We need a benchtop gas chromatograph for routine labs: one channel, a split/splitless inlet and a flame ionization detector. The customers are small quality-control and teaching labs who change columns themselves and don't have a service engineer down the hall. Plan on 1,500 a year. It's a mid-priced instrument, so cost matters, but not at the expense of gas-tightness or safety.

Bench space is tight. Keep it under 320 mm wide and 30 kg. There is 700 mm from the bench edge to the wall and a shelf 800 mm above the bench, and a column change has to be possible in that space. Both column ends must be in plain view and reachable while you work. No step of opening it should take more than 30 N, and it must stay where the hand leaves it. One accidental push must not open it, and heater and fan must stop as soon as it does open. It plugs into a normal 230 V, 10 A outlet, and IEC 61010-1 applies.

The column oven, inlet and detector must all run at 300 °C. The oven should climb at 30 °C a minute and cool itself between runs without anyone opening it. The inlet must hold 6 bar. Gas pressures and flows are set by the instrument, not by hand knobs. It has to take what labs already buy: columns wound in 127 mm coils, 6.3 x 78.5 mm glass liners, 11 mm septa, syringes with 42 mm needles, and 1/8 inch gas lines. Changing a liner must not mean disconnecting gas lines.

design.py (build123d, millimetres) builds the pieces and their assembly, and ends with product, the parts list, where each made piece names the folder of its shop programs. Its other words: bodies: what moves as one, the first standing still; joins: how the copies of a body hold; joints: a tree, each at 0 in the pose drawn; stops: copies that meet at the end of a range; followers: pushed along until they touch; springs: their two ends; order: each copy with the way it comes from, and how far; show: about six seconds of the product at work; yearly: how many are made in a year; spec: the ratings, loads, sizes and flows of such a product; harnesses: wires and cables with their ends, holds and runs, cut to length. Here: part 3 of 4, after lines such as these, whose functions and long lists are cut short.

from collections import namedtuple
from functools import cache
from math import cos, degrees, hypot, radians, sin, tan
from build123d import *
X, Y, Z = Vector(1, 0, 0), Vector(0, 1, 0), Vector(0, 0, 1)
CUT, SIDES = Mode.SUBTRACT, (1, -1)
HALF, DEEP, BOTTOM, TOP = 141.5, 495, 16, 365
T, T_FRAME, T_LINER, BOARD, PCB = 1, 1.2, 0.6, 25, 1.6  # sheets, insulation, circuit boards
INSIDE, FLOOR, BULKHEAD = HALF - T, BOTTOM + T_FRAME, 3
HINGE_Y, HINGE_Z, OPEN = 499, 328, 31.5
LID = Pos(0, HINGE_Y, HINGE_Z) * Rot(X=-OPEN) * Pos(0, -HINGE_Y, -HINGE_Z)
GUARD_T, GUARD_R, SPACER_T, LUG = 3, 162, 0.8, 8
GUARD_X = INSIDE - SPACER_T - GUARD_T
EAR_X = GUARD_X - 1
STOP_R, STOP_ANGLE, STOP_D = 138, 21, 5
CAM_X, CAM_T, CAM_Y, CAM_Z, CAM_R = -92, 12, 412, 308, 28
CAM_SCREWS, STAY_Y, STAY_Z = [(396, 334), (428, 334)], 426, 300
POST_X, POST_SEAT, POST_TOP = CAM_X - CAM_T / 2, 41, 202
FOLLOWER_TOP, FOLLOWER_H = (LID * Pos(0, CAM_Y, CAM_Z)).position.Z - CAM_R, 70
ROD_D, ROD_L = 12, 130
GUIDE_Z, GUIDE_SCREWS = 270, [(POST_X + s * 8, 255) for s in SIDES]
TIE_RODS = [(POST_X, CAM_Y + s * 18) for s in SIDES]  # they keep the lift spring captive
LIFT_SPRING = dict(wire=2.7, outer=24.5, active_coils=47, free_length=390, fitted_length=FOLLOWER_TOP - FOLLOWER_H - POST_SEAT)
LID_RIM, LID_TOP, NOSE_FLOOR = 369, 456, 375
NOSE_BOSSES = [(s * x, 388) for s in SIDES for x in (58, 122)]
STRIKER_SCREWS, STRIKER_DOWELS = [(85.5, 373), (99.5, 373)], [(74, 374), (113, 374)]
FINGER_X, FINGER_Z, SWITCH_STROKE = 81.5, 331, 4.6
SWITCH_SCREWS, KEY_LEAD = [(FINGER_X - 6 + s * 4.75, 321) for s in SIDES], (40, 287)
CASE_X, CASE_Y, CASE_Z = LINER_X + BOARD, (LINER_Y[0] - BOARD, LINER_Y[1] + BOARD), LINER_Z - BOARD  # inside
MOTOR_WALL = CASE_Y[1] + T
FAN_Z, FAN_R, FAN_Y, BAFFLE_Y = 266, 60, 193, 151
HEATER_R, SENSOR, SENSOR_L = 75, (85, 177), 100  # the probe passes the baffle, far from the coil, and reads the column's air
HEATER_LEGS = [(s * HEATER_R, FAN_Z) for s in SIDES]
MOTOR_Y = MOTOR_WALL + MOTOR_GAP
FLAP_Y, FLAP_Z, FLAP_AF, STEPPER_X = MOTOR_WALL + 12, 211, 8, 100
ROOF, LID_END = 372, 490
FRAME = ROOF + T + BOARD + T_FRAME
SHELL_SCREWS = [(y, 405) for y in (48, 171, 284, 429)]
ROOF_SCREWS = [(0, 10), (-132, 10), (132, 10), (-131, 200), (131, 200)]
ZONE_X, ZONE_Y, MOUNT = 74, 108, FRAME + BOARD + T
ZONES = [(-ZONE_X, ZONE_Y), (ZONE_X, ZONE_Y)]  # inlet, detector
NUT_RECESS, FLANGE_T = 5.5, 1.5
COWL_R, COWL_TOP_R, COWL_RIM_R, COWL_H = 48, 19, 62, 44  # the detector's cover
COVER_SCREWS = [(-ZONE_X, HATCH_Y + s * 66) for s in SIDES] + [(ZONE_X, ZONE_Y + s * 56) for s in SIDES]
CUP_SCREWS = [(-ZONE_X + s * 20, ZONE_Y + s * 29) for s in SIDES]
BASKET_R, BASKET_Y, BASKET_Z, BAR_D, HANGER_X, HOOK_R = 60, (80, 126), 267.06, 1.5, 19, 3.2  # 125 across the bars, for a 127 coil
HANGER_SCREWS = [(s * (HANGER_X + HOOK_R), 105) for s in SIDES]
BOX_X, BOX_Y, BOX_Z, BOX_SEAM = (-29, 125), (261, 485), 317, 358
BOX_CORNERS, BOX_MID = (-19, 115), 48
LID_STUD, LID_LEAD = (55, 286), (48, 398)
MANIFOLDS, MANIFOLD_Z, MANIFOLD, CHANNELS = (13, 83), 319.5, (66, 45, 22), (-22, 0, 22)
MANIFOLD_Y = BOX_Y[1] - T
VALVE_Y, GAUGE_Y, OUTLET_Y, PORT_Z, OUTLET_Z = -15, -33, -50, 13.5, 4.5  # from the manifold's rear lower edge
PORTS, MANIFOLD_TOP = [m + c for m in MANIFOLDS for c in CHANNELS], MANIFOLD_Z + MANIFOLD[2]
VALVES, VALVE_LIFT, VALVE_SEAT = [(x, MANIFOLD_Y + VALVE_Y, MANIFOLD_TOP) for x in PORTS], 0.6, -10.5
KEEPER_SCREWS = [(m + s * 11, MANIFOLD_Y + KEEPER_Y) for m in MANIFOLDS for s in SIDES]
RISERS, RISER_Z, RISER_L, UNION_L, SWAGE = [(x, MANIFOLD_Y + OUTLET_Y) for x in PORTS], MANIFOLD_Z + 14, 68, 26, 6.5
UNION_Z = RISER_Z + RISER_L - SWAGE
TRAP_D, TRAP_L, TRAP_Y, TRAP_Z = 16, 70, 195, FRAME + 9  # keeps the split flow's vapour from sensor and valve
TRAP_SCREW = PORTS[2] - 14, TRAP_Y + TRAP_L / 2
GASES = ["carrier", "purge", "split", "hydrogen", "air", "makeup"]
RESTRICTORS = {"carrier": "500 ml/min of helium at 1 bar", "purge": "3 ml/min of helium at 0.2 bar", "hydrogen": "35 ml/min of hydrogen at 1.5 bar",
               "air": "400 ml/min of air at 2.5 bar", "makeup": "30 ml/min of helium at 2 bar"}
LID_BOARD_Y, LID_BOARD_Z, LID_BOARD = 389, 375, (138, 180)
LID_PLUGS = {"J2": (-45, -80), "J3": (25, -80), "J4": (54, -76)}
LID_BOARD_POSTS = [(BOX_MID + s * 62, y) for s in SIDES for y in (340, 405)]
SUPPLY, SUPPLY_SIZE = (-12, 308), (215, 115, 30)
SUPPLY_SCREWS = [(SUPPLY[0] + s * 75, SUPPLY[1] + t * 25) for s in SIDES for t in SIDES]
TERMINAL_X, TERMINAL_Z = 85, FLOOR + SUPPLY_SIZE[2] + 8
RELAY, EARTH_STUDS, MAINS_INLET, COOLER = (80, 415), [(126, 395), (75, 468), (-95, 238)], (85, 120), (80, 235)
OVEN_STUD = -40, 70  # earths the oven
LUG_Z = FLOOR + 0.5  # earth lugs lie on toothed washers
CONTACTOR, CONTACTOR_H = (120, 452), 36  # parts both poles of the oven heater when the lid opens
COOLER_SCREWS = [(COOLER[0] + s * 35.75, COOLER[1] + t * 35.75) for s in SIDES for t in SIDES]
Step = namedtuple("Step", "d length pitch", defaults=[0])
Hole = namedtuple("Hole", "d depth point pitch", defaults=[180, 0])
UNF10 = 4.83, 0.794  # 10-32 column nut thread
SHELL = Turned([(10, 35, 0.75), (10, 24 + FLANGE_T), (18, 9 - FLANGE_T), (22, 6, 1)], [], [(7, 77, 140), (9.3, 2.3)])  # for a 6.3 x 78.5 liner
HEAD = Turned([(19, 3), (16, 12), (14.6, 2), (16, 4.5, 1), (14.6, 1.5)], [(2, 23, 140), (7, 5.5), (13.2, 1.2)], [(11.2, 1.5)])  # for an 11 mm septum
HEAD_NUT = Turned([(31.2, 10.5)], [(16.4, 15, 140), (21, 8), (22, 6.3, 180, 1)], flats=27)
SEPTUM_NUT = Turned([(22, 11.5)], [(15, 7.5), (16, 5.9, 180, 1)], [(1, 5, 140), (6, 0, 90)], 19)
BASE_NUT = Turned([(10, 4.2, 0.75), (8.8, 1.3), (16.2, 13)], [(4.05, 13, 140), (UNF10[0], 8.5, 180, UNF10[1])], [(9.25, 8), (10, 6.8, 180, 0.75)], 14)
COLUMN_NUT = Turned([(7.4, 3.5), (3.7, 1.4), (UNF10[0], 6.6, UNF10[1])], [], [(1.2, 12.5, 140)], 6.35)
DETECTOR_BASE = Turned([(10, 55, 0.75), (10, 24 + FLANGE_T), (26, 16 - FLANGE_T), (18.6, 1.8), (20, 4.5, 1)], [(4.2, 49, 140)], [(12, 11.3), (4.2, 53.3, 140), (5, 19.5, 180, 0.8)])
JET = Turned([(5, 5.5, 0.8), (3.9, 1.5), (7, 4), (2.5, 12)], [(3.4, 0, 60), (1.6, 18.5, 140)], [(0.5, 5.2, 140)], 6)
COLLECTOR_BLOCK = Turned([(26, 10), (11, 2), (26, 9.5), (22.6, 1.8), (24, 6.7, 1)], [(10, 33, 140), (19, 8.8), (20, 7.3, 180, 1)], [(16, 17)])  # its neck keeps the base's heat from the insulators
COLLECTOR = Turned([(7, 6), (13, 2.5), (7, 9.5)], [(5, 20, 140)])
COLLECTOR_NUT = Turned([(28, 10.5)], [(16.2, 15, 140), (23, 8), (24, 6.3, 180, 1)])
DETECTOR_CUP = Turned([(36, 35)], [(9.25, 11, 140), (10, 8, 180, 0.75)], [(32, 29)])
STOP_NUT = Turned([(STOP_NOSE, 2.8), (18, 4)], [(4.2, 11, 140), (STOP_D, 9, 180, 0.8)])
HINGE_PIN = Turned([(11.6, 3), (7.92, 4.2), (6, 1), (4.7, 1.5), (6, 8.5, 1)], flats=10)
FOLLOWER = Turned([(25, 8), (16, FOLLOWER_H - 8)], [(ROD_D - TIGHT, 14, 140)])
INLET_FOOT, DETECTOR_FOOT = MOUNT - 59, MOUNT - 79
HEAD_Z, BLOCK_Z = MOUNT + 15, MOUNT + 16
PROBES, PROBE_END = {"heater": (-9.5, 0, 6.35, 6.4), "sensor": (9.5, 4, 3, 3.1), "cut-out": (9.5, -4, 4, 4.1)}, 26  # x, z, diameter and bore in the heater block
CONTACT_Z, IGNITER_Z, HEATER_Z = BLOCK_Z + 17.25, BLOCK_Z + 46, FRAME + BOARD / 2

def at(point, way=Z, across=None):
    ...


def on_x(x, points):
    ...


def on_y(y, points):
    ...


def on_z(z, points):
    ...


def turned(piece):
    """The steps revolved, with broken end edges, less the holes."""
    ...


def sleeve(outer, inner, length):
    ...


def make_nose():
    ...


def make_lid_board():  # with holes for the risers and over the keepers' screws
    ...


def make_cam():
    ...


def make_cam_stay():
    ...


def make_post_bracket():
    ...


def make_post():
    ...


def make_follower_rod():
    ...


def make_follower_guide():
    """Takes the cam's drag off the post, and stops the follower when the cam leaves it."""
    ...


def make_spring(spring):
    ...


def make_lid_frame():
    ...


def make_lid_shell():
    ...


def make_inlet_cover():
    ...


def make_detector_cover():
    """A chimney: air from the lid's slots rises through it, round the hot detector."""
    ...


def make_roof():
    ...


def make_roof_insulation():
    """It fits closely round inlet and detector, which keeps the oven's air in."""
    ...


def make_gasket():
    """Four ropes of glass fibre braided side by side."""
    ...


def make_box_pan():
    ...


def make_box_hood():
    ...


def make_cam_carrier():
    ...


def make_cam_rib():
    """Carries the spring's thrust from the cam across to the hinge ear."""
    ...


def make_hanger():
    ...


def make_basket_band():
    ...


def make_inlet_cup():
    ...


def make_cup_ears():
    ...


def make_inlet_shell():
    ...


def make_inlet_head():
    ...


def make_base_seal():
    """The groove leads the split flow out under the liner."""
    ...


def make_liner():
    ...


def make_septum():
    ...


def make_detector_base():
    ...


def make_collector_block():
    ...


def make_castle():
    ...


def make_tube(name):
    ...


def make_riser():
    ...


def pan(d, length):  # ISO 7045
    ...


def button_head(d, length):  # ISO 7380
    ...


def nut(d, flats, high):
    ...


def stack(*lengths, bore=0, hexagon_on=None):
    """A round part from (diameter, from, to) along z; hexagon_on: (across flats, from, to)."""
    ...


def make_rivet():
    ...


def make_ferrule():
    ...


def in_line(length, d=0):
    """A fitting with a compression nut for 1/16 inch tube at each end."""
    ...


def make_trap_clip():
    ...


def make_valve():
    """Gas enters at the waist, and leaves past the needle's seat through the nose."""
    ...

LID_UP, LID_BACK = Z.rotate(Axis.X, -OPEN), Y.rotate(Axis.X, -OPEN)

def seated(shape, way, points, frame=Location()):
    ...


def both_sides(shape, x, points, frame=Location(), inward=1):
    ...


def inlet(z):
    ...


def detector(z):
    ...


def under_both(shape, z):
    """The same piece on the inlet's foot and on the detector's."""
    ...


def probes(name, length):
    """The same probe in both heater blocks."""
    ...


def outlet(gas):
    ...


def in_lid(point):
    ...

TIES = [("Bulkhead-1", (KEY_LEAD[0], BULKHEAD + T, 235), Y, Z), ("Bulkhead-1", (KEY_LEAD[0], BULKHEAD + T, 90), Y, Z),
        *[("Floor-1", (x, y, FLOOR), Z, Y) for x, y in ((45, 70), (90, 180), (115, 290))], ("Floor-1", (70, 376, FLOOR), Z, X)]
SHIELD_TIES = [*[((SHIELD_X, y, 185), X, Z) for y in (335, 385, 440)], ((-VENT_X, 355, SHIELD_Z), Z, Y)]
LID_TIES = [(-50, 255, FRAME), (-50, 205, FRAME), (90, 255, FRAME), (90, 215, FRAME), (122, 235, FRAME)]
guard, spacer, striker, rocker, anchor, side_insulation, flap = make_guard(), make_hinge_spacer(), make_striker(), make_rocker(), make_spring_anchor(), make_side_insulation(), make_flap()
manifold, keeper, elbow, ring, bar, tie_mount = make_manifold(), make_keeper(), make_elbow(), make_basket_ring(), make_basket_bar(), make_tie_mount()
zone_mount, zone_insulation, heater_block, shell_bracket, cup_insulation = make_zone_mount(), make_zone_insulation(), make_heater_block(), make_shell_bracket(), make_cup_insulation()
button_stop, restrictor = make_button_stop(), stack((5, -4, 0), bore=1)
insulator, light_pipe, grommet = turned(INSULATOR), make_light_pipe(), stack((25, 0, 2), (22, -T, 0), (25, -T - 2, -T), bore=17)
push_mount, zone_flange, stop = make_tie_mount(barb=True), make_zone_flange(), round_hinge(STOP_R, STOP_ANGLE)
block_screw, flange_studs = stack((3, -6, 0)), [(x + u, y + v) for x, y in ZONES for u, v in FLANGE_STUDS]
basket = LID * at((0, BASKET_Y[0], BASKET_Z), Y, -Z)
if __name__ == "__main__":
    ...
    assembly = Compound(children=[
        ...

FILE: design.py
        *both_sides(stack((STOP_D, -12, 0)), GUARD_X + GUARD_T, [stop]),  # Stop pin
        at((-GUARD_X, *stop), X) * turned(STOP_NUT),  # Stop nut-1
        *seated(sleeve(10, 5.3, 1), -X, [(x, *stop) for x in (GUARD_X, EAR_X - T_FRAME)]),  # Friction washer
        at((EAR_X - T_FRAME - 1, *stop), -X) * sleeve(10, 5.3, 0.5),  # Wave washer-1
        *seated(nut(5, 8, 2.7), -X, [(EAR_X - T_FRAME - x, *stop) for x in (1.7, 4.4)]),  # Friction nut
        *both_sides(turned(HINGE_PIN), EAR_X + 7.2, [(HINGE_Y, HINGE_Z)], inward=-1),  # Hinge pin
        *both_sides(sleeve(12, 6.4, 1.6), EAR_X - T_FRAME, [(HINGE_Y, HINGE_Z)], inward=-1),  # Hinge washer
        *both_sides(nut(6, 10, 7), EAR_X - T_FRAME - 1.6, [(HINGE_Y, HINGE_Z)], inward=-1),  # Hinge nut
        Location() * make_post_bracket(),  # Post bracket-1
        Pos(POST_X, CAM_Y, POST_SEAT - 8) * make_post(),  # Post-1
        Pos(POST_X, CAM_Y, POST_SEAT) * make_spring(LIFT_SPRING),  # Lift spring-1
        Pos(POST_X, CAM_Y, FOLLOWER_TOP - FOLLOWER_H) * turned(FOLLOWER),  # Follower-1
        Pos(POST_X, CAM_Y, FOLLOWER_TOP - FOLLOWER_H + 14 - ROD_L) * make_follower_rod(),  # Follower rod-1
        Location() * make_follower_guide(),  # Follower guide-1
        *seated(stack((4, -240, 0)), Z, on_z(GUIDE_Z + 4.5, TIE_RODS)),  # Tie rod
        *seated(nut(4, 7, 3.2), Z, [p for z in (POST_SEAT - 5.2, POST_SEAT, GUIDE_Z - 5.2, GUIDE_Z) for p in on_z(z, TIE_RODS)]),  # Tie rod nut
        *seated(pan(4, 10), Y, on_y(DEEP + T, GUIDE_SCREWS)),  # Guide screw
        *seated(nut(4, 7, 5), -Y, on_y(DEEP - 2, GUIDE_SCREWS)),  # Guide nut
        LID * make_lid_frame(),  # Lid frame-1
        *[LID * at((s * INSIDE, SHELL_SCREWS[3][0], FRAME), Z, s * X) * shell_bracket for s in SIDES],  # Shell bracket
        LID * make_lid_shell(),  # Lid shell-1
        *both_sides(button_head(2.5, 5), HALF, SHELL_SCREWS, LID),  # Shell screw
        LID * make_inlet_cover(),  # Inlet cover-1
        LID * at((*ZONES[1], LID_TOP + COWL_H), -Z, X) * make_detector_cover(),  # Detector cover-1
        *seated(stack((3, -6, 0), (6, 0, 5), (12, 5, 7.5)), Z, on_z(LID_TOP + T, COVER_SCREWS), LID),  # Thumb screw
        LID * make_nose(),  # Nose-1
        *seated(pan(3.5, 25), Y, on_y(T_FRAME, NOSE_BOSSES), LID),  # Nose screw
        *[LID * at((0, y, 0), -s * Y, s * X) * striker for s, y in ((1, 0), (-1, -2))],  # Striker
        *seated(stack((7.9, 0, 2), (5.4, -0.9, 0), bore=4), Y, [(s * x, T_FRAME, z) for s in SIDES for x, z in STRIKER_SCREWS], LID),  # Striker nut
        *seated(pan(4, 6), -Y, [(s * x, -2, z) for s in SIDES for x, z in STRIKER_SCREWS], LID),  # Striker screw
        *seated(button_head(2.5, 5), -Y, [(s * x, -2, z) for s in SIDES for x, z in STRIKER_DOWELS], LID),  # Locating screw
        LID * make_roof(),  # Roof-1
        LID * Pos(0, 0, ROOF + T) * make_roof_insulation(),  # Roof insulation-1
        *seated(sleeve(4.2, 3, 26), -Z, on_z(ROOF + T + 26, ROOF_SCREWS), LID),  # Roof post
        *seated(pan(3, 6), -Z, on_z(ROOF, ROOF_SCREWS), LID),  # Roof screw
        LID * Pos(0, 0, ROOF) * make_gasket(),  # Gasket-1
        LID * make_hanger(),  # Hanger-1
        *seated(sleeve(9, 4.3, 0.8), -Z, on_z(ROOF - 2, HANGER_SCREWS), LID),  # Hanger washer
        *seated(pan(4, 6), -Z, on_z(ROOF - 2.8, HANGER_SCREWS), LID),  # Hanger screw
        basket * Pos(0, 0, 0.95) * make_basket_band(),  # Basket band-1
        *[basket * Pos(0, 0, y - BASKET_Y[0]) * ring for y in BASKET_Y],  # Basket ring
        *[basket * place * Pos(0, 0, -1.2) * bar for place in PolarLocations(BASKET_R + 1 + BAR_D / 2, 12)],  # Basket bar
        inlet(ROOF - 24) * make_inlet_cup(),  # Inlet cup-1
        inlet(ROOF - T) * make_cup_ears(),  # Cup ears-1
        *seated(pan(3, 5), -Z, on_z(ROOF - T, CUP_SCREWS), LID),  # Cup screw
        detector(DETECTOR_FOOT - 13) * turned(DETECTOR_CUP),  # Detector cup-1
        inlet(ROOF - 23.2) * cup_insulation,  # Cup insulation-1
        detector(DETECTOR_FOOT - 7) * cup_insulation,  # Cup insulation-2
        *[zone(FRAME) * zone_mount for zone in (inlet, detector)],  # Zone mount
        *[zone(FRAME) * zone_insulation for zone in (inlet, detector)],  # Zone insulation
        *[zone(HEATER_Z) * heater_block for zone in (inlet, detector)],  # Heater block
        *probes("heater", 38),  # Zone heater
        *probes("sensor", 32),  # Zone sensor
        *probes("cut-out", 32),  # Zone cut-out
        *[zone(HEATER_Z) * at(out * (d / 2 + 6) + (x, 8, z), out) * block_screw for zone in (inlet, detector) for (x, z, d, _), out in zip(PROBES.values(), (Z, Z, -Z))],  # Block screw
        *seated(sleeve(20, 10.2, 1), -Z, on_z(FRAME, ZONES), LID),  # Zone disc spring
        *seated(nut(10, 16, 5), -Z, on_z(FRAME - 1, ZONES), LID),  # Zone nut
        *[zone(MOUNT) * zone_flange for zone in (inlet, detector)],  # Zone flange
        *seated(stack((3, 0, 8)), Z, on_z(MOUNT - T, flange_studs), LID),  # Flange stud
        *seated(nut(3, 5.5, 2.4), Z, on_z(MOUNT + FLANGE_T, flange_studs), LID),  # Flange nut
        inlet(INLET_FOOT) * make_inlet_shell(),  # Inlet shell-1
        inlet(INLET_FOOT) * make_liner(),  # Liner-1
        inlet(HEAD_Z - 1.2) * Solid.make_torus(3.9, 0.9),  # Liner ring-1
        inlet(HEAD_Z + 0.6) * Solid.make_torus(5.75, 0.75),  # Head ring-1
        inlet(HEAD_Z) * make_inlet_head(),  # Inlet head-1
        inlet(HEAD_Z - 5) * turned(HEAD_NUT),  # Head nut-1
        inlet(HEAD_Z + 21.2) * make_septum(),  # Septum-1
        inlet(HEAD_Z + 16.4) * turned(SEPTUM_NUT),  # Septum nut-1
        *under_both(make_base_seal(), -4),  # Base seal
        *under_both(turned(BASE_NUT), -12.5),  # Base nut
        *under_both(make_ferrule(), -5.55),  # Ferrule
        *under_both(turned(COLUMN_NUT), -17.05),  # Column nut
        detector(DETECTOR_FOOT) * make_detector_base(),  # Detector base-1
        detector(MOUNT + 4) * turned(JET),  # Jet-1
        detector(BLOCK_Z) * make_collector_block(),  # Collector block-1
        *[detector(BLOCK_Z + z) * insulator for z in (13, 18.5)],  # Insulator
        detector(BLOCK_Z + 10) * turned(COLLECTOR),  # Collector-1
        detector(BLOCK_Z + 21.5) * make_castle(),  # Castle-1
        detector(BLOCK_Z + 24.5) * turned(COLLECTOR_NUT),  # Collector nut-1
        LID * at((ZONE_X, ZONE_Y + 13, CONTACT_Z), Y) * stack((2, -6.5, 0), (5, -4.5, 0), hexagon_on=(7, 0, 10)),  # Collector contact-1
        LID * at((ZONE_X, ZONE_Y + 7.9, IGNITER_Z), Y) * stack((5, -3.5, 0), (3, 0, 9), hexagon_on=(8, 0, 4)),  # Glow plug-1
        LID * make_tube("carrier"),  # Carrier tube-1
        LID * make_tube("purge"),  # Purge tube-1
        LID * make_tube("split"),  # Split tube-1
        LID * at((PORTS[2], TRAP_Y, TRAP_Z), Y) * in_line(TRAP_L, TRAP_D),  # Vent trap-1
        LID * Pos(PORTS[2], TRAP_SCREW[1], FRAME) * make_trap_clip(),  # Trap clip-1
        LID * Pos(*TRAP_SCREW, FRAME + 2 * T) * pan(3, 6),  # Trap screw-1
        LID * make_tube("vent"),  # Vent tube-1
        LID * make_tube("hydrogen"),  # Hydrogen tube-1
        LID * make_tube("air"),  # Air tube-1
        LID * make_tube("makeup"),  # Makeup tube-1
        LID * make_box_hood(),  # Box hood-1
        LID * make_box_pan(),  # Box pan-1
        *seated(make_rivet(), -Y, [(x, BOX_Y[0] + y, z) for y, z in ((T, 370), (0, 329)) for x in BOX_CORNERS], LID),  # Box rivet
        *[LID * at((x, y, 351), out) * button_head(3, 5) for y, out in zip(BOX_Y, (-Y, Y)) for x in BOX_CORNERS],  # Box screw
        LID * at((BOX_MID - 5, BOX_Y[0], 352), -Y) * sleeve(9, 4.3, 0.8),  # Box washer-1
        LID * at((BOX_MID - 5, BOX_Y[0] - 0.8, 352), -Y) * pan(4, 6),  # Box clamp screw-1
        LID * Pos(*LID_STUD, BOX_Z + T) * pan(3, 16),  # Bonding screw-1
        LID * at((*LID_STUD, BOX_Z), -Z) * sleeve(6, 3.2, 0.4),  # Lid lock washer-1
        LID * at((*LID_STUD, BOX_Z - 0.4), -Z) * nut(3, 5.5, 2.4),  # Bonding nut-1
        LID * at((*LID_LEAD, BOX_Z), -Z) * grommet,  # Grommet-2
        *[LID * Pos(x, MANIFOLD_Y, MANIFOLD_Z) * manifold for x in MANIFOLDS],  # Manifold
        *[LID * Pos(x, MANIFOLD_Y, MANIFOLD_TOP) * keeper for x in MANIFOLDS],  # Keeper
        *seated(pan(3, 8), Z, on_z(MANIFOLD_TOP + 1.5, KEEPER_SCREWS), LID),  # Keeper screw
        *seated(pan(3, 8), Y, [(m + s * 11, BOX_Y[1], MANIFOLD_Z + 6) for m in MANIFOLDS for s in SIDES], LID),  # Manifold screw
        *seated(make_valve(), Z, VALVES, LID),  # Valve
        *seated(stack((3, VALVE_SEAT, VALVE_SEAT + 12)), Z, VALVES, LID),  # Needle
        *seated(stack((3.95, -8, 0), (13, -2, 0), (10, 0, LID_BOARD_Z - MANIFOLD_TOP)), Z, [(x, MANIFOLD_Y + GAUGE_Y, MANIFOLD_TOP) for x in PORTS], LID),  # Pressure sensor
        *[LID * at((x, MANIFOLD_Y - MANIFOLD[1], MANIFOLD_Z + OUTLET_Z), -Y, Z) * elbow for x in PORTS],  # Elbow
        *seated(make_riser(), Z, on_z(RISER_Z, RISERS), LID),  # Riser
        *seated(in_line(UNION_L), Z, on_z(UNION_Z, RISERS), LID),  # Union
        outlet("carrier") * restrictor,  # Carrier restrictor-1
        outlet("purge") * restrictor,  # Purge restrictor-1
        outlet("hydrogen") * restrictor,  # Hydrogen restrictor-1
        outlet("air") * restrictor,  # Air restrictor-1
        outlet("makeup") * restrictor,  # Makeup restrictor-1
        *seated(stack((8, -7, 0), (7.9, 0, 12), bore=2.3, hexagon_on=(11, 0, 6)) + nut(3.2, 11.1, 9).moved(Pos(0, 0, 11)), Y, [(x, MANIFOLD_Y, MANIFOLD_Z + PORT_Z) for x in PORTS], LID),  # Gas port
        LID * Pos(BOX_MID, LID_BOARD_Y, LID_BOARD_Z) * make_lid_board(),  # Lid board-1
        *seated(sleeve(4.2, 3, LID_BOARD_Z - BOX_Z), Z, on_z(BOX_Z, LID_BOARD_POSTS), LID),  # Lid board post
        *seated(pan(3, 6), Z, on_z(LID_BOARD_Z + PCB, LID_BOARD_POSTS), LID),  # Lid board screw
        *[LID * at(p, Z, Y) * tie_mount for p in LID_TIES],  # Lid tie mount
        LID * make_cam_carrier(),  # Cam carrier-1
        LID * make_cam_rib(),  # Cam rib-1
        LID * Plane.YZ.offset(CAM_X - CAM_T).location * make_cam(),  # Cam-1
        *seated(button_head(4, 16), -X, on_x(CAM_X - CAM_T, CAM_SCREWS), LID),  # Cam screw
        LID * make_cam_stay(),  # Cam stay-1
    ])


# ---- The product
PAINT, PLASTIC, TEAL, ZINC, STEEL = "#d9d9dc paint", "#dcdcdf plastic", "#6db1c2 plastic", "zinc steel", "stainless steel"
MADE = {  # (material, finish): pieces
    ("steel DC01", PAINT): ["Right panel", "Left panel", "Lid shell", "Inlet cover"],
    ("aluminium 3003-H14", PAINT): ["Detector cover"],
    ("steel DC01", ZINC): ["Casing", "Casing floor", "Motor wall", "Duct", "Stepper bracket", "Box pan"],
    ("galvanised steel DX51D", ZINC): ["Floor", "Bulkhead", "Rear panel", "Duct cover", "Spring anchor", "Hinge spacer", "Lid frame", "Shell bracket", "Box hood", "Cam carrier", "Cam rib", "Keeper",
                                       "Follower guide", "Button stop", "Heat shield"],
    ("mild steel S235", ZINC): ["Post bracket", "Post", "Rocker", "Cam stay"],
    ("mild steel S235", "#6f727c paint"): ["Guard"],
    ("structural steel S355", "blackened steel"): ["Striker"],
    ("stainless steel 304", STEEL): ["Deck", "Oven wall", "Oven floor", "Oven back", "Baffle", "Fan", "Fan hub", "Flap", "Flap shaft", "Roof", "Hanger", "Basket band", "Basket ring", "Basket bar",
                                     "Inlet cup", "Cup ears", "Zone mount", "Zone flange", "Follower rod", "Intake tray", "Intake sleeve", "Exhaust sleeve"],
    ("stainless steel 303", STEEL): ["Rocker pivot", "Hinge pin", "Head nut", "Septum nut", "Base nut", "Collector block", "Castle"],
    ("stainless steel 316", STEEL): ["Inlet shell", "Inlet head", "Detector base", "Jet", "Collector", "Carrier tube", "Purge tube", "Split tube", "Hydrogen tube", "Air tube", "Makeup tube", "Vent tube", "Riser"],
    ("stainless steel 316", "gold"): ["Base seal"],
    ("spring steel", "steel"): ["Latch spring", "Lift spring"],
    ("brass C360", "brass"): ["Column nut", "Collector nut", "Stop nut"],
    ("phosphor bronze", "bronze"): ["Hinge bush", "Follower", "Rocker hub"],
    ("aluminium 6061-T6", "aluminium"): ["Cam", "Detector cup", "Heater block", "Manifold"],
    ("ceramic fibre board", "#d8cf9a plastic"): ["Floor insulation", "Front insulation", "Back insulation", "Side insulation", "Roof insulation", "Zone insulation", "Cup insulation"],
    ("PC-ABS V0", PLASTIC): ["Fascia", "Nose"],
    ("ABS", TEAL): ["Small key", "Large key", "Start key", "Release button"],
    ("PC", "#0d2e38 plastic"): ["Lens", "Light pipe"],
    ("PTFE", "white plastic"): ["Insulator"],
    ("silicone", "#b5442e plastic"): ["Septum"],
    ("borosilicate glass 3.3", "clear"): ["Liner"],
    ("FR4", "green plastic"): ["Key board", "Main board", "Lid board"]}
STANDARD = {
    "ISO7045 M2x10": ["Switch screw"], "ISO7045 M3x5": ["Duct screw", "Stepper screw", "Cup screw"], "ISO7045 M3x8": ["Keeper screw", "Manifold screw"],
    "ISO7045 M3x6": ["Rear screw", "Oven screw", "Main board screw", "Inlet screw", "Roof screw", "Lid board screw", "Trap screw"], "ISO7045 M3x12": ["Flap stop", "Flap screw"], "ISO7045 M3x16": ["Bonding screw"],
    "ISO7045 M4x6": ["Floor screw", "Striker screw", "Hanger screw", "Box clamp screw"], "ISO7045 M4x8": ["Baffle screw"], "ISO7045 M4x10": ["Foot screw", "Cooling fan screw", "Guide screw"],
    "ISO7380 M2.5x5": ["Panel screw", "Thrust screw", "Shell screw", "Locating screw"], "ISO7380 M3x5": ["Anchor screw", "Deck screw", "Box screw"], "ISO7380 M3x6": ["Pivot screw"], "ISO7380 M4x5": ["Guard screw"], "ISO7380 M4x16": ["Cam screw"],
    "TAPPING 3.5x32": ["Fascia screw"], "TAPPING 3.5x25": ["Nose screw"], "TAPPING 2.9x9.5": ["Upper board screw"], "TAPPING 2.9x22": ["Lower board screw"], "RIVET 3x2.1": ["Box rivet"],
    "ISO4026 M3x3": ["Shaft screw"], "ISO4026 M3x6": ["Block screw"], "ISO4026 M4x6": ["Hub screw"], "ISO4026 M5x12": ["Stop pin"], "ROD M4x240": ["Tie rod"],
    "NYLON M5": ["Friction washer"], "DIN137 M5": ["Wave washer"], "ISO4035 M5": ["Friction nut"], "STUD M3x8": ["Flange stud"], "STUD M4x20": ["Motor stud"],
    "ISO4032 M3": ["Bonding nut", "Flange nut"], "ISO4032 M4": ["Motor nut", "Stud nut", "Oven earth nut", "Tie rod nut"], "ISO10511 M4": ["Guide nut"], "ISO7040 M6": ["Hinge nut"], "ISO7089 M6": ["Hinge washer"], "ISO7089 M4": ["Hanger washer", "Box washer"],
    "ISO4035 M6": ["Heater nut"], "ISO4035 M10x0.75": ["Zone nut"], "CLINCH M6": ["Sensor nut"], "CLINCH M4": ["Striker nut"],  # the zone nut is a fine-pitch panel nut
    "STUD M4x10": ["Floor stud", "Oven earth stud"], "STANDOFF M4x52": ["Baffle post"], "STANDOFF M3x22": ["Main post"], "STANDOFF M3x26": ["Roof post"], "STANDOFF M3x58": ["Lid board post"],
    "ISO2338 4x26": ["Push pin"], "ISO2338 4x12": ["Flap journal"]}


def thread(male, d, pitch, start, end):
    return {"male": male, "d": d, "pitch": pitch, "from": start, "to": end}


def threads(piece):
    """The threads of a turned piece."""
    listed, z = [], 0
    for step in (Step(*s) for s in piece.steps):
        listed += [thread(True, step.d, step.pitch, (0, 0, z), (0, 0, z + step.length))] * bool(step.pitch)
        z += step.length
    for start, way, holes in ((0, 1, piece.below), (z, -1, piece.above)):
        holes = [Hole(*h) for h in holes]
        for hole in (h for h in holes if h.pitch):
            mouth = max((h.depth for h in holes if h.d > hole.d), default=0)
            listed.append(thread(False, hole.d, hole.pitch, (0, 0, start + way * mouth), (0, 0, start + way * hole.depth)))
    return listed


def unit(name, finish, material, grams, **more):
    return {"bought": name, "finish": finish, "material": material, "grams": grams, **more}

def stem(d, pitch, length):
    return [thread(True, d, pitch, (0, 0, 0), (0, 0, -length))]


MOTOR, STEPPER, TACT, MICRO = "brushless oven fan motor 24 V 30 W", "unipolar stepper gear motor 20 mm 24 V 2 W", "tact switch 6x6x5 2.5 N", "door switch 20x8x10 30 V 3 A, stroke 4.6, closes at 0.7"
VALVE = "proportional cartridge valve 24 V 1 W 10 bar, normally shut, with seals and board pins"
pieces = {name: {"folder": name.lower().replace(" ", "_"), "material": material, "finish": finish} for (material, finish), names in MADE.items() for name in names}
pieces |= {name: {"bought": standard} for standard, names in STANDARD.items() for name in names}
pieces |= {
    "Foot": unit("screw-on rubber foot 26x16", "black rubber", "rubber", 9),
    "Key switch": unit(TACT, "black plastic", "PA6", 0.2), "Key plunger": unit(TACT, "black plastic", "PA6", 0.05),
    "Lid switch": unit(MICRO, "black plastic", "PBT-GF30", 2), "Switch plunger": unit(MICRO, "black plastic", "PBT-GF30", 0.1),
    "Display": unit("graphic vacuum fluorescent display module 98x36, I2C, 5 V 1.5 W", "#12505c plastic", "glass", 45),
    "Latch pin": unit("grooved pin with neck DIN 1469 C 4x25", STEEL, "stainless steel 303", 2.4),
    "Grommet": unit("rubber grommet 22x17", "black rubber", "rubber", 2),
    "Tie mount": unit("adhesive cable tie mount 19x19", "white plastic", "PA6", 1), "Lid tie mount": unit("adhesive cable tie mount 19x19", "white plastic", "PA6", 1),
    "Oven heater": unit("coiled nichrome ring heater 230 V 1300 W on hollow ceramic legs, with thermal cut-out and double-insulated leads", "#4a4540 paint", "nichrome", 120,
                        threads=[thread(True, 6, 1, (x, CASE_Y[1], z), (x, MOTOR_WALL + 8, z)) for x, z in HEATER_LEGS]),
    "Oven sensor": unit("Pt100 probe 3x100, M6", STEEL, "stainless steel 316", 12, threads=stem(6, 1, 5)),
    "Fan motor": unit(MOTOR, "black paint", "steel", 620), "Motor shaft": unit(MOTOR, STEEL, "stainless steel 304", 25),
    "Stepper": unit(STEPPER, ZINC, "steel", 35), "Stepper shaft": unit(STEPPER, STEEL, "stainless steel 304", 2),
    "Power supply": unit("enclosed power supply 230 V to 24 V 200 W, with terminal covers", "aluminium", "aluminium", 660, threads=[thread(False, 4, 0.7, (x, y, FLOOR), (x, y, FLOOR + 7)) for x, y in SUPPLY_SCREWS]),
    "Relay": unit("solid-state relay 230 V 25 A, 24 V input, with finger cover", "black plastic", "PBT-GF30", 95),
    "Contactor": unit("two-pole contactor 230 V 25 A, 24 V 2 W coil, with finger cover", "black plastic", "PBT-GF30", 110),
    "Inlet boot": unit("push-on insulating boot for a mains inlet", "black rubber", "rubber", 10), "Boot tie": unit("cable tie 3.6x200", "black plastic", "PA6", 1),
    "Motor spacer": unit("steatite spacer 8x4.3x10", "white plastic", "steatite", 1),
    "Shield tie mount": unit("push-in cable tie mount 19x19 for a 4.8 hole, heat-stabilised", "black plastic", "PA6", 1),
    "Thumb screw": unit("knurled thumb screw DIN 464 M3x6", STEEL, "stainless steel 303", 3.7, threads=stem(3, 0.5, 6)),
    "Mains inlet": unit("IEC C14 mains inlet with two-pole switch and 8 A fuse", "black plastic", "PA6", 40),
    "Cooling fan": unit("fan 80x25 24 V 2 W, with guard and M4 inserts", "black plastic", "PBT-GF30", 80, threads=[thread(False, 4, 0.7, (x - COOLER[0], z - COOLER[1], 0), (x - COOLER[0], z - COOLER[1], 25)) for x, z in COOLER_SCREWS]),
    "Gasket": unit("braided glass-fibre oven gasket 25x11", "#74767c plastic", "felt", 90),
    "Zone heater": unit("cartridge heater 6.35x38 24 V 60 W, with cold end and glass-fibre leads", STEEL, "stainless steel 304", 7),
    "Zone cut-out": unit("ceramic thermal cut-out 4x32, opens at 400 C, 5 A, with glass-fibre leads", STEEL, "stainless steel 304", 2),
    "Zone disc spring": unit("disc spring 20x10.2x0.8, 1.35 free, nickel alloy 718", STEEL, "nickel alloy 625", 1.5),
    "Zone sensor": unit("Pt100 probe 3x32, with glass-fibre leads", STEEL, "stainless steel 316", 2),
    "Liner ring": unit("O-ring 6x1.8, FFKM for 327 C", "black rubber", "rubber FFKM", 0.1), "Head ring": unit("O-ring 10x1.5, FFKM for 327 C", "black rubber", "rubber FFKM", 0.1),
    **{name: unit(f"toothed lock washer DIN 6798 A {bore}", ZINC, "spring steel", grams) for name, bore, grams in (("Lock washer", 4.3, 0.1), ("Oven lock washer", 4.3, 0.1), ("Lid lock washer", 3.2, 0.05))},
    "Ferrule": unit("graphite ferrule for 0.25 mm columns", "black plastic", "graphite", 0.05),
    "Collector contact": unit("sprung contact probe in a swivel screw M5, PTFE insulated, with crimped coax lead for 260 C", STEEL, "stainless steel 304", 4, threads=stem(5, 0.8, 4.5)),
    "Glow plug": unit("ceramic glow igniter M5, 24 V 10 W", STEEL, "stainless steel 304", 3, threads=stem(5, 0.8, 3.5)),
    "Valve": unit(VALVE, STEEL, "stainless steel 316", 27), "Needle": unit(VALVE, STEEL, "stainless steel 316", 0.6),
    "Pressure sensor": unit("pressure sensor 10 bar 5 V, with seal and board pins", STEEL, "stainless steel 316", 12),
    **{f"{gas.title()} restrictor": unit(f"screw-in frit restrictor M5x4 with thread seal, {flow}", STEEL, "stainless steel 316", 0.5, threads=stem(5, 0.8, 4)) for gas, flow in RESTRICTORS.items()},
    "Elbow": unit("sealed swivel compression elbow M5 for 1/16 inch tube", STEEL, "stainless steel 316", 8, threads=stem(5, 0.8, 5)),
    "Union": unit("compression union for 1/16 inch tube", STEEL, "stainless steel 316", 9),
    "Vent trap": unit("split vent trap 16x70 with charcoal cartridge, for 1/16 inch tube", STEEL, "stainless steel 316", 45),
    "Trap clip": unit("P-clip 16x12", ZINC, "steel", 7),
    "Gas port": unit("compression fitting M8x1 with O-ring, for 1/8 inch tube", STEEL, "stainless steel 316", 16, threads=stem(8, 1, 7))}
for name, piece in {"Inlet shell": SHELL, "Inlet head": HEAD, "Head nut": HEAD_NUT, "Septum nut": SEPTUM_NUT, "Base nut": BASE_NUT, "Column nut": COLUMN_NUT, "Detector base": DETECTOR_BASE,
                    "Jet": JET, "Collector block": COLLECTOR_BLOCK, "Collector nut": COLLECTOR_NUT, "Detector cup": DETECTOR_CUP, "Stop nut": STOP_NUT}.items():
    pieces[name]["threads"] = threads(piece)
for name in ("Shell screw", "Locating screw", "Box screw", "Deck screw", "Panel screw", "Thrust screw", "Flange stud", "Flange nut"):
    pieces[name]["finish"] = STEEL
for name in ("Baffle post", "Baffle screw", "Hanger screw", "Hanger washer", "Cup screw", "Zone nut"):  # too hot for zinc plate
    pieces[name] |= {"finish": STEEL, "material": "stainless steel 304"}


def copies(name, last, first=1):
    return [f"{name}-{k}" for k in range(first, last + 1)]


def put(names, way=Z, travel=40):
    """A step of assembly: one copy or several, from one way or by a path."""
    step = {"put": [names] if isinstance(names, str) else names}
    return step | ({"path": way} if isinstance(way, list) else {"from": way, "travel": travel})


def aside(name, steps, way=Z, travel=60):
    """A group that is built aside, then put in."""
    return [{"group": name, "steps": steps}, put("@" + name, way, travel)]


def from_both_sides(name, count, travel=20, inward=1):
    return [put(copies(name, count // 2), inward * X, travel), put(copies(name, count, count // 2 + 1), -inward * X, travel)]


def members(steps):
    return [name for step in steps for name in (members(step["steps"]) if "group" in step else step["put"]) if name[0] != "@"]


UP, BACK = LID_UP, LID_BACK
KEY_COPIES = copies("Small key", 3) + copies("Large key", 2) + ["Start key-1"]
FRONT = [
    put("Bulkhead-1"), put(copies("Button stop", 2), -Y), *[step for k in (1, 2) for step in aside(f"rocker {k}", [put(f"Rocker-{k}"), put(f"Rocker hub-{k}", Y)], Y)],
    put(copies("Rocker pivot", 2), Y), put(copies("Pivot screw", 2), -Y), put(copies("Latch pin", 2), -Y), put(copies("Push pin", 2), Y),
    put(copies("Spring anchor", 2), Y), put(copies("Anchor screw", 4), -Y), put(copies("Latch spring", 2), Y), put(["Lid switch-1", "Switch plunger-1"], -Y), put(copies("Switch screw", 2), -Y),
    put("Grommet-1", -Y), put(copies("Tie mount", 2), Y),
    *aside("fascia", [
        put("Fascia-1"), put("Lens-1", -Y), put(copies("Light pipe", 2), Y), put(KEY_COPIES, Y), *[put(f"Release button-{k}", [-6.2 * s * X, 40 * Y]) for k, s in enumerate(SIDES, 1)],
        *aside("key board", [put("Key board-1"), *[put([f"Key switch-{k}", f"Key plunger-{k}"], -Y) for k in range(1, 7)], put("Display-1", -Y)], Y), put(copies("Upper board screw", 2) + copies("Lower board screw", 3), Y)], -Y),
    put(copies("Fascia screw", 4), Y)]
OVEN = [
    put("Casing-1"), put("Casing floor-1", Y, 220), put("Motor wall-1", Y), put(["Duct-1", "Stepper bracket-1"], Y), put(copies("Motor stud", 3) + ["Oven earth stud-1"], -Y), put("Sensor nut-1", Y),
    *[put(f"Side insulation-{k}", [-6 * s * X, 250 * Z]) for k, s in enumerate(SIDES, 1)], put("Front insulation-1", Z, 250),
    *aside("back", [put("Back insulation-1"), put(["Intake sleeve-1", "Exhaust sleeve-1"], Y), put("Intake tray-1", -Y)], Z, 250), put("Floor insulation-1", Z, 250),
    *aside("liner", [put("Oven wall-1"), put("Oven floor-1", -Z), put("Oven back-1", Y), put("Deck-1"), put(copies("Baffle post", 4), Y, 60)], Z, 220), *from_both_sides("Deck screw", 4),
    put("Oven heater-1", [-90 * Y, 200 * Z]), put(copies("Heater nut", 2), Y), put(copies("Motor spacer", 3), Y), put(["Fan motor-1", "Motor shaft-1"], Y, 100), put("Oven lock washer-1", Y), put(copies("Motor nut", 3) + ["Oven earth nut-1"], Y),
    *aside("fan", [put("Fan-1"), put("Fan hub-1", -Y)], [-50 * Y, 180 * Z]), put("Hub screw-1", Z, 100), put("Baffle-1", Z, 200), put(copies("Baffle screw", 4), -Y, 20), put("Oven sensor-1", Y, 110),
    *aside("flap shaft", [put("Flap shaft-1"), put("Flap journal-1", -X)], X, 200), put(copies("Flap", 2), Y, 280), put(copies("Flap screw", 4), Z, 15), put(["Stepper-1", "Stepper shaft-1"], X),
    put(copies("Stepper screw", 2), X), put("Shaft screw-1"), put("Flap stop-1", -X), put("Duct cover-1", [1 * Z, 280 * Y]), *from_both_sides("Duct screw", 4, inward=-1)]
PAN = [
    put("Box pan-1"), put(copies("Box rivet", 4, 3), -BACK), put("Cam stay-1", -UP), put(copies("Lid board post", 4), -UP, 70), put("Grommet-2", -UP), put("Bonding screw-1", UP), put("Lid lock washer-1", -UP), put("Bonding nut-1", -UP),
    *[step for k in (1, 2) for step in aside(f"manifold {k}", [
        put(f"Manifold-{k}"), put([f"{gas.title()} restrictor-1" for gas in GASES[3 * k - 3:3 * k] if gas in RESTRICTORS], -BACK),
        *[put(copies(name, 3 * k, 3 * k - 2), way) for name, way in (("Elbow", -BACK), ("Riser", UP), ("Union", UP))], *[put([f"Valve-{n}", f"Needle-{n}"], UP) for n in range(3 * k - 2, 3 * k + 1)],
        put(copies("Pressure sensor", 3 * k, 3 * k - 2), UP), put(f"Keeper-{k}", UP), put(copies("Keeper screw", 2 * k, 2 * k - 1), UP)], UP)],
    put(copies("Manifold screw", 4), BACK), put(copies("Gas port", 6), BACK), put("Lid board-1", UP, 60), put(copies("Lid board screw", 4), UP)]
LID_STEPS = [
    put("Lid frame-1"), put(copies("Striker nut", 4), BACK), put(copies("Shell bracket", 2), UP),
    *[step for k in (1, 2) for step in aside(f"mount {k}", [put(f"Zone mount-{k}"), put(copies("Flange stud", 3 * k, 3 * k - 2), -UP)], UP)],
    put("Cam carrier-1", -UP), put("Cam rib-1", -UP, 110), *aside("hood", [put("Box hood-1"), put(copies("Box rivet", 2), -BACK)], -UP),
    put(copies("Roof post", 5), UP), put(copies("Zone insulation", 2), -BACK, 70), put(copies("Lid tie mount", 5), UP),
    *[step for k in (1, 2) for step in aside(f"block {k}", [put(f"Heater block-{k}"), put([f"Zone {name}-{k}" for name in PROBES], BACK),
                                                           put(copies("Block screw", 3 * k - 1, 3 * k - 2), UP), put(f"Block screw-{3 * k}", -UP)], -UP)],
    *aside("inlet", [put("Inlet shell-1"), put("Zone flange-1", -UP, 70), put("Split tube-1", X, 10)], UP, 130),
    *aside("detector", [put("Detector base-1"), put("Zone flange-2", -UP, 90), put("Hydrogen tube-1", -X, 10), put("Air tube-1", BACK, 10), put("Makeup tube-1", X, 10)], UP, 130),
    put(copies("Flange nut", 6), UP), put(copies("Zone disc spring", 2), -UP, 70), put(copies("Zone nut", 2), -UP, 70),
    *aside("trap", [put("Vent trap-1"), put("Trap clip-1", BACK, 50), put("Vent tube-1", BACK)], [8 * BACK, 60 * UP]), put("Trap screw-1", UP),
    put("Liner-1", UP, 90), put("Liner ring-1", UP), put("Head ring-1", UP),
    *aside("head", [put("Inlet head-1"), put("Head nut-1", UP), put("Carrier tube-1", -X, 10), put("Purge tube-1", BACK, 10)], UP, 130), put("Septum-1", UP), put("Septum nut-1", UP),
    *[put(name, UP) for name in ("Jet-1", "Collector block-1", "Insulator-1", "Collector-1", "Insulator-2", "Castle-1", "Collector nut-1")], put(["Collector contact-1", "Glow plug-1"], BACK, 20),
    put(copies("Striker", 2), -BACK), put(copies("Striker screw", 4) + copies("Locating screw", 4), -BACK), put("Nose-1", -BACK), put(copies("Nose screw", 4), BACK, 30),
    put("Roof insulation-1", -UP, 70), put("Roof-1", -UP, 70), put(copies("Roof screw", 5), -UP), put("Gasket-1", -UP),
    *[put(copies(name, 2), -UP) for name in ("Base seal", "Base nut", "Ferrule", "Column nut")], put("Cup insulation-2", -UP), put("Detector cup-1", -UP),
    *aside("cup", [put("Inlet cup-1"), put("Cup insulation-1", UP), put("Cup ears-1", UP)], -UP), put(copies("Cup screw", 2), -UP),
    put("Hanger-1", -UP), put(copies("Hanger washer", 2), -UP, 15), put(copies("Hanger screw", 2), -UP, 15),
    *aside("basket", [put("Basket band-1"), put("Basket ring-1", -BACK), put("Basket ring-2", BACK), put(copies("Basket bar", 12), -BACK, 60)], [2 * UP, -30 * BACK]),
    *aside("pan", PAN, -UP, 100), put("Box washer-1", -BACK, 15), put(copies("Box screw", 2) + ["Box clamp screw-1"], -BACK, 15), put(copies("Box screw", 4, 3), BACK), put("Cam-1", -X, 20), put(copies("Cam screw", 2), -X, 20),
    put("Lid shell-1", UP, 140), *from_both_sides("Shell screw", 8), put(["Inlet cover-1", "Detector cover-1"], UP, 50), put(copies("Thumb screw", 4), UP)]
SPRING_CAGE = [  # the spring is squeezed on the bench, in a split tube, until the top nuts are on
    put("Post bracket-1"), put("Post-1"), *[step for k in (1, 2) for step in aside(f"tie rod {k}", [put(f"Tie rod-{k}"), put(f"Tie rod nut-{k + 2}", -Z), put(f"Tie rod nut-{k + 4}")])],
    put(copies("Tie rod nut", 2), -Z), put("Lift spring-1", Z, 240), *aside("follower", [put("Follower-1"), put("Follower rod-1", -Z)], Z, 150), put("Follower guide-1", Z, 100), put(copies("Tie rod nut", 8, 7))]
ORDER = [
    put("Floor-1"), put(copies("Main post", 4) + copies("Floor stud", 7), -Z), put(copies("Foot", 4), -Z), put(copies("Foot screw", 4), -Z), put(copies("Tie mount", 6, 3)),
    put(["Power supply-1", "Relay-1", "Contactor-1", "Main board-1", *copies("Lock washer", 3)]), put(copies("Stud nut", 7) + copies("Main board screw", 4)), put(copies("Floor screw", 4), -Z),
    *aside("front", FRONT, -Y), put(copies("Fascia screw", 6, 5), [70 * Y, 360 * Z]), *aside("oven", OVEN, Z, 380), put(copies("Oven screw", 6), -Z),
    *aside("counterbalance", SPRING_CAGE, [20 * Z, -80 * X]), put(copies("Floor screw", 8, 5), -Z),
    *aside("rear", [put("Rear panel-1"), put("Heat shield-1", -Y), put(copies("Shield tie mount", 3), X, 20), put("Shield tie mount-4"), put("Mains inlet-1", Y), put("Cooling fan-1", -Y),
                    put(copies("Inlet screw", 2) + copies("Cooling fan screw", 4), Y)], Y, 200), put(copies("Rear screw", 2), Y),
    put("Inlet boot-1", -Y, 25), {"put": ["Boot tie-1"], "in_place": "tied"}, put(copies("Guide screw", 2), Y), put(copies("Guide nut", 2), -Y, 15),
    *[step for k, (s, side) in enumerate(zip(SIDES, ("Right", "Left")), 1) for step in aside(side, [
        put(f"{side} panel-1"), put(f"Hinge spacer-{k}", -s * X), put(f"Guard-{k}", -s * X), put(f"Hinge bush-{k}", -s * X), put(copies("Guard screw", 2 * k, 2 * k - 1), s * X)], s * X)],
    *from_both_sides("Panel screw", 8), put("Thrust screw-1", -X), put(copies("Rear screw", 6, 3), Y),
    *aside("lid", LID_STEPS, Z, 220), *from_both_sides("Hinge pin", 2), *from_both_sides("Hinge washer", 2, 11, -1), *from_both_sides("Hinge nut", 2, 10, -1),
    put("Friction washer-1", -Y), *from_both_sides("Stop pin", 2), put("Stop nut-1", X, 15), *[put(name, -X, 15) for name in ("Friction washer-2", "Wave washer-1", *copies("Friction nut", 2))]]

NUTS = {  # copy, zone, way out, pitch, degrees
    "septum nut": ("Septum nut-1", 0, UP, 1, 2520), "head nut": ("Head nut-1", 0, UP, 1, 1800), "collector nut": ("Collector nut-1", 1, UP, 1, 2160),
    "inlet column nut": ("Column nut-1", 0, -UP, UNF10[1], 3240), "column nut": ("Column nut-2", 1, -UP, UNF10[1], 3240)}
THUMB_SCREWS = {f"{side} {zone} screw": f"Thumb screw-{2 * k + n}" for k, zone in enumerate(("inlet", "detector")) for n, side in enumerate(("rear", "front"), 1)}
COVERS = {"inlet cover": "Inlet cover-1", "detector cover": "Detector cover-1"}
UNDER = {"head nut": {"after": {"inlet cover": 50}}, "collector nut": {"after": {"detector cover": 50}}}
BY_HAND = {name: n[0] for name, n in NUTS.items()} | THUMB_SCREWS | COVERS
KEY_NAMES = ["prepare", "up", "down", "stop", "load", "start"]
LATCHES = list(zip((1, 2), SIDES, ("right", "left")))


def joint(name, kind, point, axis, travel=None, on="frame", **more):
    return {"name": name, "type": kind, "on": on, "moves": name, "at": point, "axis": axis, **({"range": travel} if travel else {}), **more}


def join(kind, piece, others):
    return [[piece, other, kind] for other in others]


def pairs(kind, first, second, count):
    return [[f"{first}-{k}", f"{second}-{k}", kind] for k in range(1, count + 1)]


def end(on, by, point, out, row=None, **more):
    return {"on": on, "by": by, "at": point, "out": out, **({"row": row} if row else {}), **more}


def socket(board, ref):
    return {"board": f"{board} board-1", "ref": ref}


def tie(k, lift=7):
    _, point, up, along = TIES[k - 1]
    return {"tie": f"Tie mount-{k}", "at": Vector(point) + up * lift, "along": along}


def shield_tie(k, lift=7):
    point, up, along = SHIELD_TIES[k - 1]
    return {"tie": f"Shield tie mount-{k}", "at": Vector(point) + up * lift, "along": along}


def lid_tie(k, lift=6.5):
    return {"tie": f"Lid tie mount-{k}", "at": in_lid(Vector(LID_TIES[k - 1]) + Z * lift), "along": BACK}


def wires(size, amps, *rows):
    """Rows of net, from, to and colour."""
    return [[net, a, b, f"{size} {colour}", amps] for net, a, b, colour in map(str.split, rows)]


def zone_harness(name, k, ref, pins, lengths, ends=(), runs=(), more=()):
    """Heater, cut-out and sensor of a zone; pins: theirs in the board's plug."""
    x, y = ZONES[k - 1]
    leads = {part.replace("-", ""): end(f"Zone {part}-{k}", "lead", in_lid((x + u, y + PROBE_END, HEATER_Z + z)), BACK, X) for part, (u, z, *_) in PROBES.items()}
    return {"name": name, "after": "@pan", "ends": {"plug": socket("Lid", ref), **leads, **dict(ends)},
            "holds": {"a": lid_tie(2 * k - 1), "b": lid_tie(2 * k), "fork": {"at": in_lid((x + 12, y + 65, HEATER_Z)), "along": BACK}},
            "runs": [["plug", lengths[0], "a", lengths[1], "b", lengths[2], "fork"], ["fork", 47, "heater"], ["fork", 42, "sensor"], ["fork", 54, "cutout"], *runs],
            "wires": wires("AWG22 PTFE", 2.5, f"+24V plug.{pins[0]} cutout.1 white", f"FED{k} cutout.2 heater.1 white", f"{name.upper()} plug.{pins[1]} heater.2 white")
            + wires("AWG26 PTFE", 0.01, f"RTD{k} plug.{pins[2]} sensor.1 red", f"RTD{k}_RET plug.{pins[3]} sensor.2 black") + list(more)}


def contactor(y, x=0):
    return end("Contactor-1", "ferrule", (CONTACTOR[0] + x, CONTACTOR[1] + y, FLOOR + CONTACTOR_H), Z, X, pitch=16)


def relay(y, x=0):
    return end("Relay-1", "ferrule", (RELAY[0] + x, RELAY[1] + y, FLOOR + 23), Z, X, pitch=24)


def heater_lead(net, colour, feed, leg, lift, lengths):
    """One of the oven heater's own sleeved leads, tied along the heat shield."""
    x, z = HEATER_LEGS[leg]
    return {"name": f"Heater {colour}", "after": "@rear", "ends": {"feed": feed, "heater": end("Oven heater-1", "lead", (x, MOTOR_WALL + 8, z), Y)},
            "holds": {"up": shield_tie(2, lift), "top": shield_tie(4, lift)}, "wires": wires("1.0 mm2 silicone", 5.7, f"{net} feed.1 heater.1 {colour}"),
            "runs": [{"via": ["feed", lengths[0], "up", 160, (-10, 398, 255 + lift), "top", lengths[1], (x / 2, 320, z), "heater"], "cover": "sleeve"}]}


LID_ON = {"after": "@lid"}
HARNESSES = [
    {"name": "Mains", "after": "@rear",
     "ends": {"inlet": end("Mains inlet-1", "spade 6.3", (MAINS_INLET[0], DEEP + T - 28, MAINS_INLET[1]), -Y, X, pitch=9), "line": contactor(0), "load": contactor(-16, 8),
              "earth": end("Floor stud-3", "ring M4", (*EARTH_STUDS[0], LUG_Z), -Y, Z), "relay": relay(-11, 12),
              "supply": end("Power supply-1", "ferrule", (TERMINAL_X, SUPPLY[1] + 30, TERMINAL_Z), Z, Y, pitch=9)},
     "holds": {"a": {"at": (88, 410, 115), "along": Y}},
     "runs": [["inlet", 48, "a"], ["a", 140, (122, 362, 60), "earth"], ["a", 75, "relay"], ["a", 85, "line"], ["a", 85, "load"], ["a", 118, (78, 370, 116), "supply"]],
     "wires": wires("1.0 mm2 silicone", 6.6, "L inlet.1 line.1 brown", "N inlet.2 line.2 blue") + wires("1.0 mm2 silicone", 1, "L line.1 supply.1 brown", "N line.2 supply.2 blue")
     + wires("1.0 mm2 silicone", 5.7, "OVEN_L load.1 relay.1 brown") + wires("1.0 mm2 silicone", 0, "PE inlet.3 earth.1 green-yellow", "PE earth.1 supply.3 green-yellow")},
    heater_lead("HEAT", "black", relay(-11, -12), 0, 6.2, (160, 200)),
    heater_lead("OVEN_N", "blue", contactor(-16, -8), 1, 9.5, (185, 140)),
    {"name": "Oven earth", "after": "@oven",
     "ends": {"floor": end("Floor stud-5", "ring M4", (*EARTH_STUDS[2], LUG_Z), X, Z), "oven": end("Oven earth stud-1", "ring M4", (OVEN_STUD[0], MOTOR_WALL + 0.5, OVEN_STUD[1]), -Z, Y)},
     "runs": [["floor", 70, "oven"]], "wires": wires("1.0 mm2 silicone", 0, "PE floor.1 oven.1 green-yellow")},
    {"name": "Supply", "after": "Main board screw-1", "ends": {"supply": end("Power supply-1", "ferrule", (TERMINAL_X, SUPPLY[1] - 30, TERMINAL_Z), Z, Y, pitch=9), "plug": socket("Main", "J1")},
     "runs": [{"via": ["supply", 175, (50, 330, 95), "plug"], "cover": "twisted"}], "wires": wires("AWG16", 7.5, "VIN supply.1 plug.1 red", "GND supply.2 plug.2 black")},
    {"name": "Relay", "after": "Main board screw-1", "ends": {"relay": relay(11), "coil": contactor(16), "plug": socket("Main", "J5")},
     "runs": [["plug", 70, "relay"], ["plug", 110, (80, 460, 78), "coil"]],
     "wires": wires("AWG24", 0.02, "ARMED plug.1 relay.1 orange", "RELAY plug.2 relay.2 grey") + wires("AWG24", 0.08, "ARMED plug.3 coil.1 orange", "CONTACTOR plug.4 coil.2 violet")},
    {"name": "Cooling fan", "after": "@rear", "ends": {"fan": end("Cooling fan-1", "lead", (COOLER[0] - 25, DEEP - 12, COOLER[1] - 40), -Z, X), "plug": socket("Main", "J6")},
     "runs": [["plug", 155, "fan"]], "wires": wires("AWG26", 0.1, "AUX plug.1 fan.1 red", "COOL plug.2 fan.2 black")},
    {"name": "Front", "after": "@front",
     "ends": {"plug": socket("Main", "J3"), "keys": socket("Key", "J1"), "switch": end("Lid switch-1", "solder", (FINGER_X - 6, -1, 318), -Z, X, pitch=8)},
     "holds": {**{f"t{k}": tie(k) for k in range(1, 7)}, "fork": {"at": (KEY_LEAD[0], 12, KEY_LEAD[1] - 4), "along": Y - Z}},
     "runs": [["plug", 90, "t6", 115, "t5", 116, "t4", 124, "t3", 100, "t2", 148, "t1", 50, "fork"], ["fork", 25, "keys"], ["fork", 70, (KEY_LEAD[0] + 3, -2, KEY_LEAD[1] + 4), (62, -5, 297), "switch"]],
     "wires": wires("AWG24", 0.35, "+5V plug.1 keys.1 red", "GND plug.2 keys.2 black") + wires("AWG24", 0.01, "SDA plug.3 keys.3 blue", "SCL plug.4 keys.4 yellow")
     + wires("AWG24", 1.3, "AUX plug.5 switch.1 orange", "ARMED plug.6 switch.2 orange")},
    {"name": "Oven", "after": "@rear",
     "ends": {"plug": socket("Main", "J4"), "motor": end("Fan motor-1", "lead", (28, MOTOR_Y + 45, FAN_Z), X, Y), "sensor": end("Oven sensor-1", "lead", (SENSOR[0], MOTOR_WALL + 9, SENSOR[1]), Y, X),
              "stepper": end("Stepper-1", "lead", (STEPPER_X + 15, FLAP_Y + 10, FLAP_Z), Y, X)},
     "holds": {"up": shield_tie(1, 7.5), "fork": {"at": (55, 335, 235), "along": X + Z}},
     "runs": [["plug", 165, "up", 70, "fork"], ["fork", 78, "motor"], ["fork", 130, (SENSOR[0] + 3, 295, 190), "sensor"], ["fork", 115, "stepper"]],
     "wires": wires("AWG22", 1.25, "FAN plug.1 motor.1 black", "ARMED plug.2 motor.2 red") + wires("AWG26 PTFE", 0.01, "RTD plug.8 sensor.1 white", "RTD_RET plug.9 sensor.2 white")
     + wires("AWG26", 0.1, "COIL_A plug.3 stepper.1 blue", "COIL_B plug.4 stepper.2 pink", "COIL_C plug.5 stepper.3 yellow", "COIL_D plug.6 stepper.4 orange", "AUX plug.7 stepper.5 red")},
    {"name": "Hinge", "after": "Bonding screw-1",  # it goes into the open pan, and its tail is plugged in once the lid is on
     "ends": {"base": socket("Main", "J2") | LID_ON, "lid": socket("Lid", "J1"), "earth": end("Floor stud-4", "ring M4", (*EARTH_STUDS[1], LUG_Z), -X, Z) | LID_ON,
              "bond": end("Bonding screw-1", "ring M3", in_lid((*LID_STUD, BOX_Z + T)), BACK, UP)},
     "holds": {"low": {"at": (25, 445, 110), "along": Z}, "up": shield_tie(3, 8) | LID_ON, "high": {"at": in_lid((*LID_LEAD, BOX_Z + 15)), "along": UP}},
     "runs": [["base", 60, "low"], ["earth", 115, (48, 468, 60), "low"], ["low", 80, "up", 280, (40, 445, 270), in_lid((*LID_LEAD, BOX_Z - 15)), "high"], ["high", 28, "lid"], ["high", 110, "bond"]],
     "wires": wires("AWG18 silicone", 5.6, "+24V base.1 lid.1 red", "GND base.2 lid.2 black") + wires("AWG22 silicone", 0.01, "LID_RX base.3 lid.3 red", "LID_TX base.4 lid.4 red")
     + wires("1.0 mm2 silicone", 0, "PE earth.1 bond.1 green-yellow")},
    zone_harness("Inlet", 1, "J2", (4, 3, 2, 1), (95, 55, 37)),
    zone_harness("Detector", 2, "J3", (1, 2, 3, 4), (70, 42, 45), {"igniter": end("Glow plug-1", "lead", in_lid((ZONE_X, ZONE_Y + 16.9, IGNITER_Z)), BACK, X)},
                 [["fork", 100, in_lid((ZONE_X + 10, ZONE_Y + 35, LID_TOP)), "igniter"]], wires("AWG26 PTFE", 0.45, "IGNITER plug.5 igniter.1 brown", "GLOW plug.6 igniter.2 brown")),
    {"name": "Collector", "after": "@pan",
     "ends": {"plug": end("Lid board-1", "SMA", in_lid(Vector(BOX_MID, LID_BOARD_Y, LID_BOARD_Z + 9.7) + LID_PLUGS["J4"]), UP),
              "contact": end("Collector contact-1", "lead", in_lid((ZONE_X, ZONE_Y + 23, CONTACT_Z)), BACK)},
     "holds": {"a": lid_tie(5, 5.5)}, "runs": [["plug", 95, "a", 140, "contact"]], "cables": [{"kind": "nickel-plated PTFE coax", "d": 1.8, "from": "plug", "to": "contact", "amps": 0}]}]


def act(name, moved, start, end, grip, point, hold, by, curve):
    return {"act": name, "joint": moved, "from": start, "to": end, "grip": grip, "at": point, "hold": hold, "by": by, "curve": curve, "source": "worked"}


# The spring outweighs the lid by 1.8 Nm over the working swing; the friction washers hold 2.5 Nm
COUNTERBALANCE = ["Lift spring-1", ["Cam-1", "Follower-1"], ["Friction washer-2", "Lid frame-1"]]
product = {
    "name": "Benchtop gas chromatograph", "yearly": 1500, "pieces": pieces,
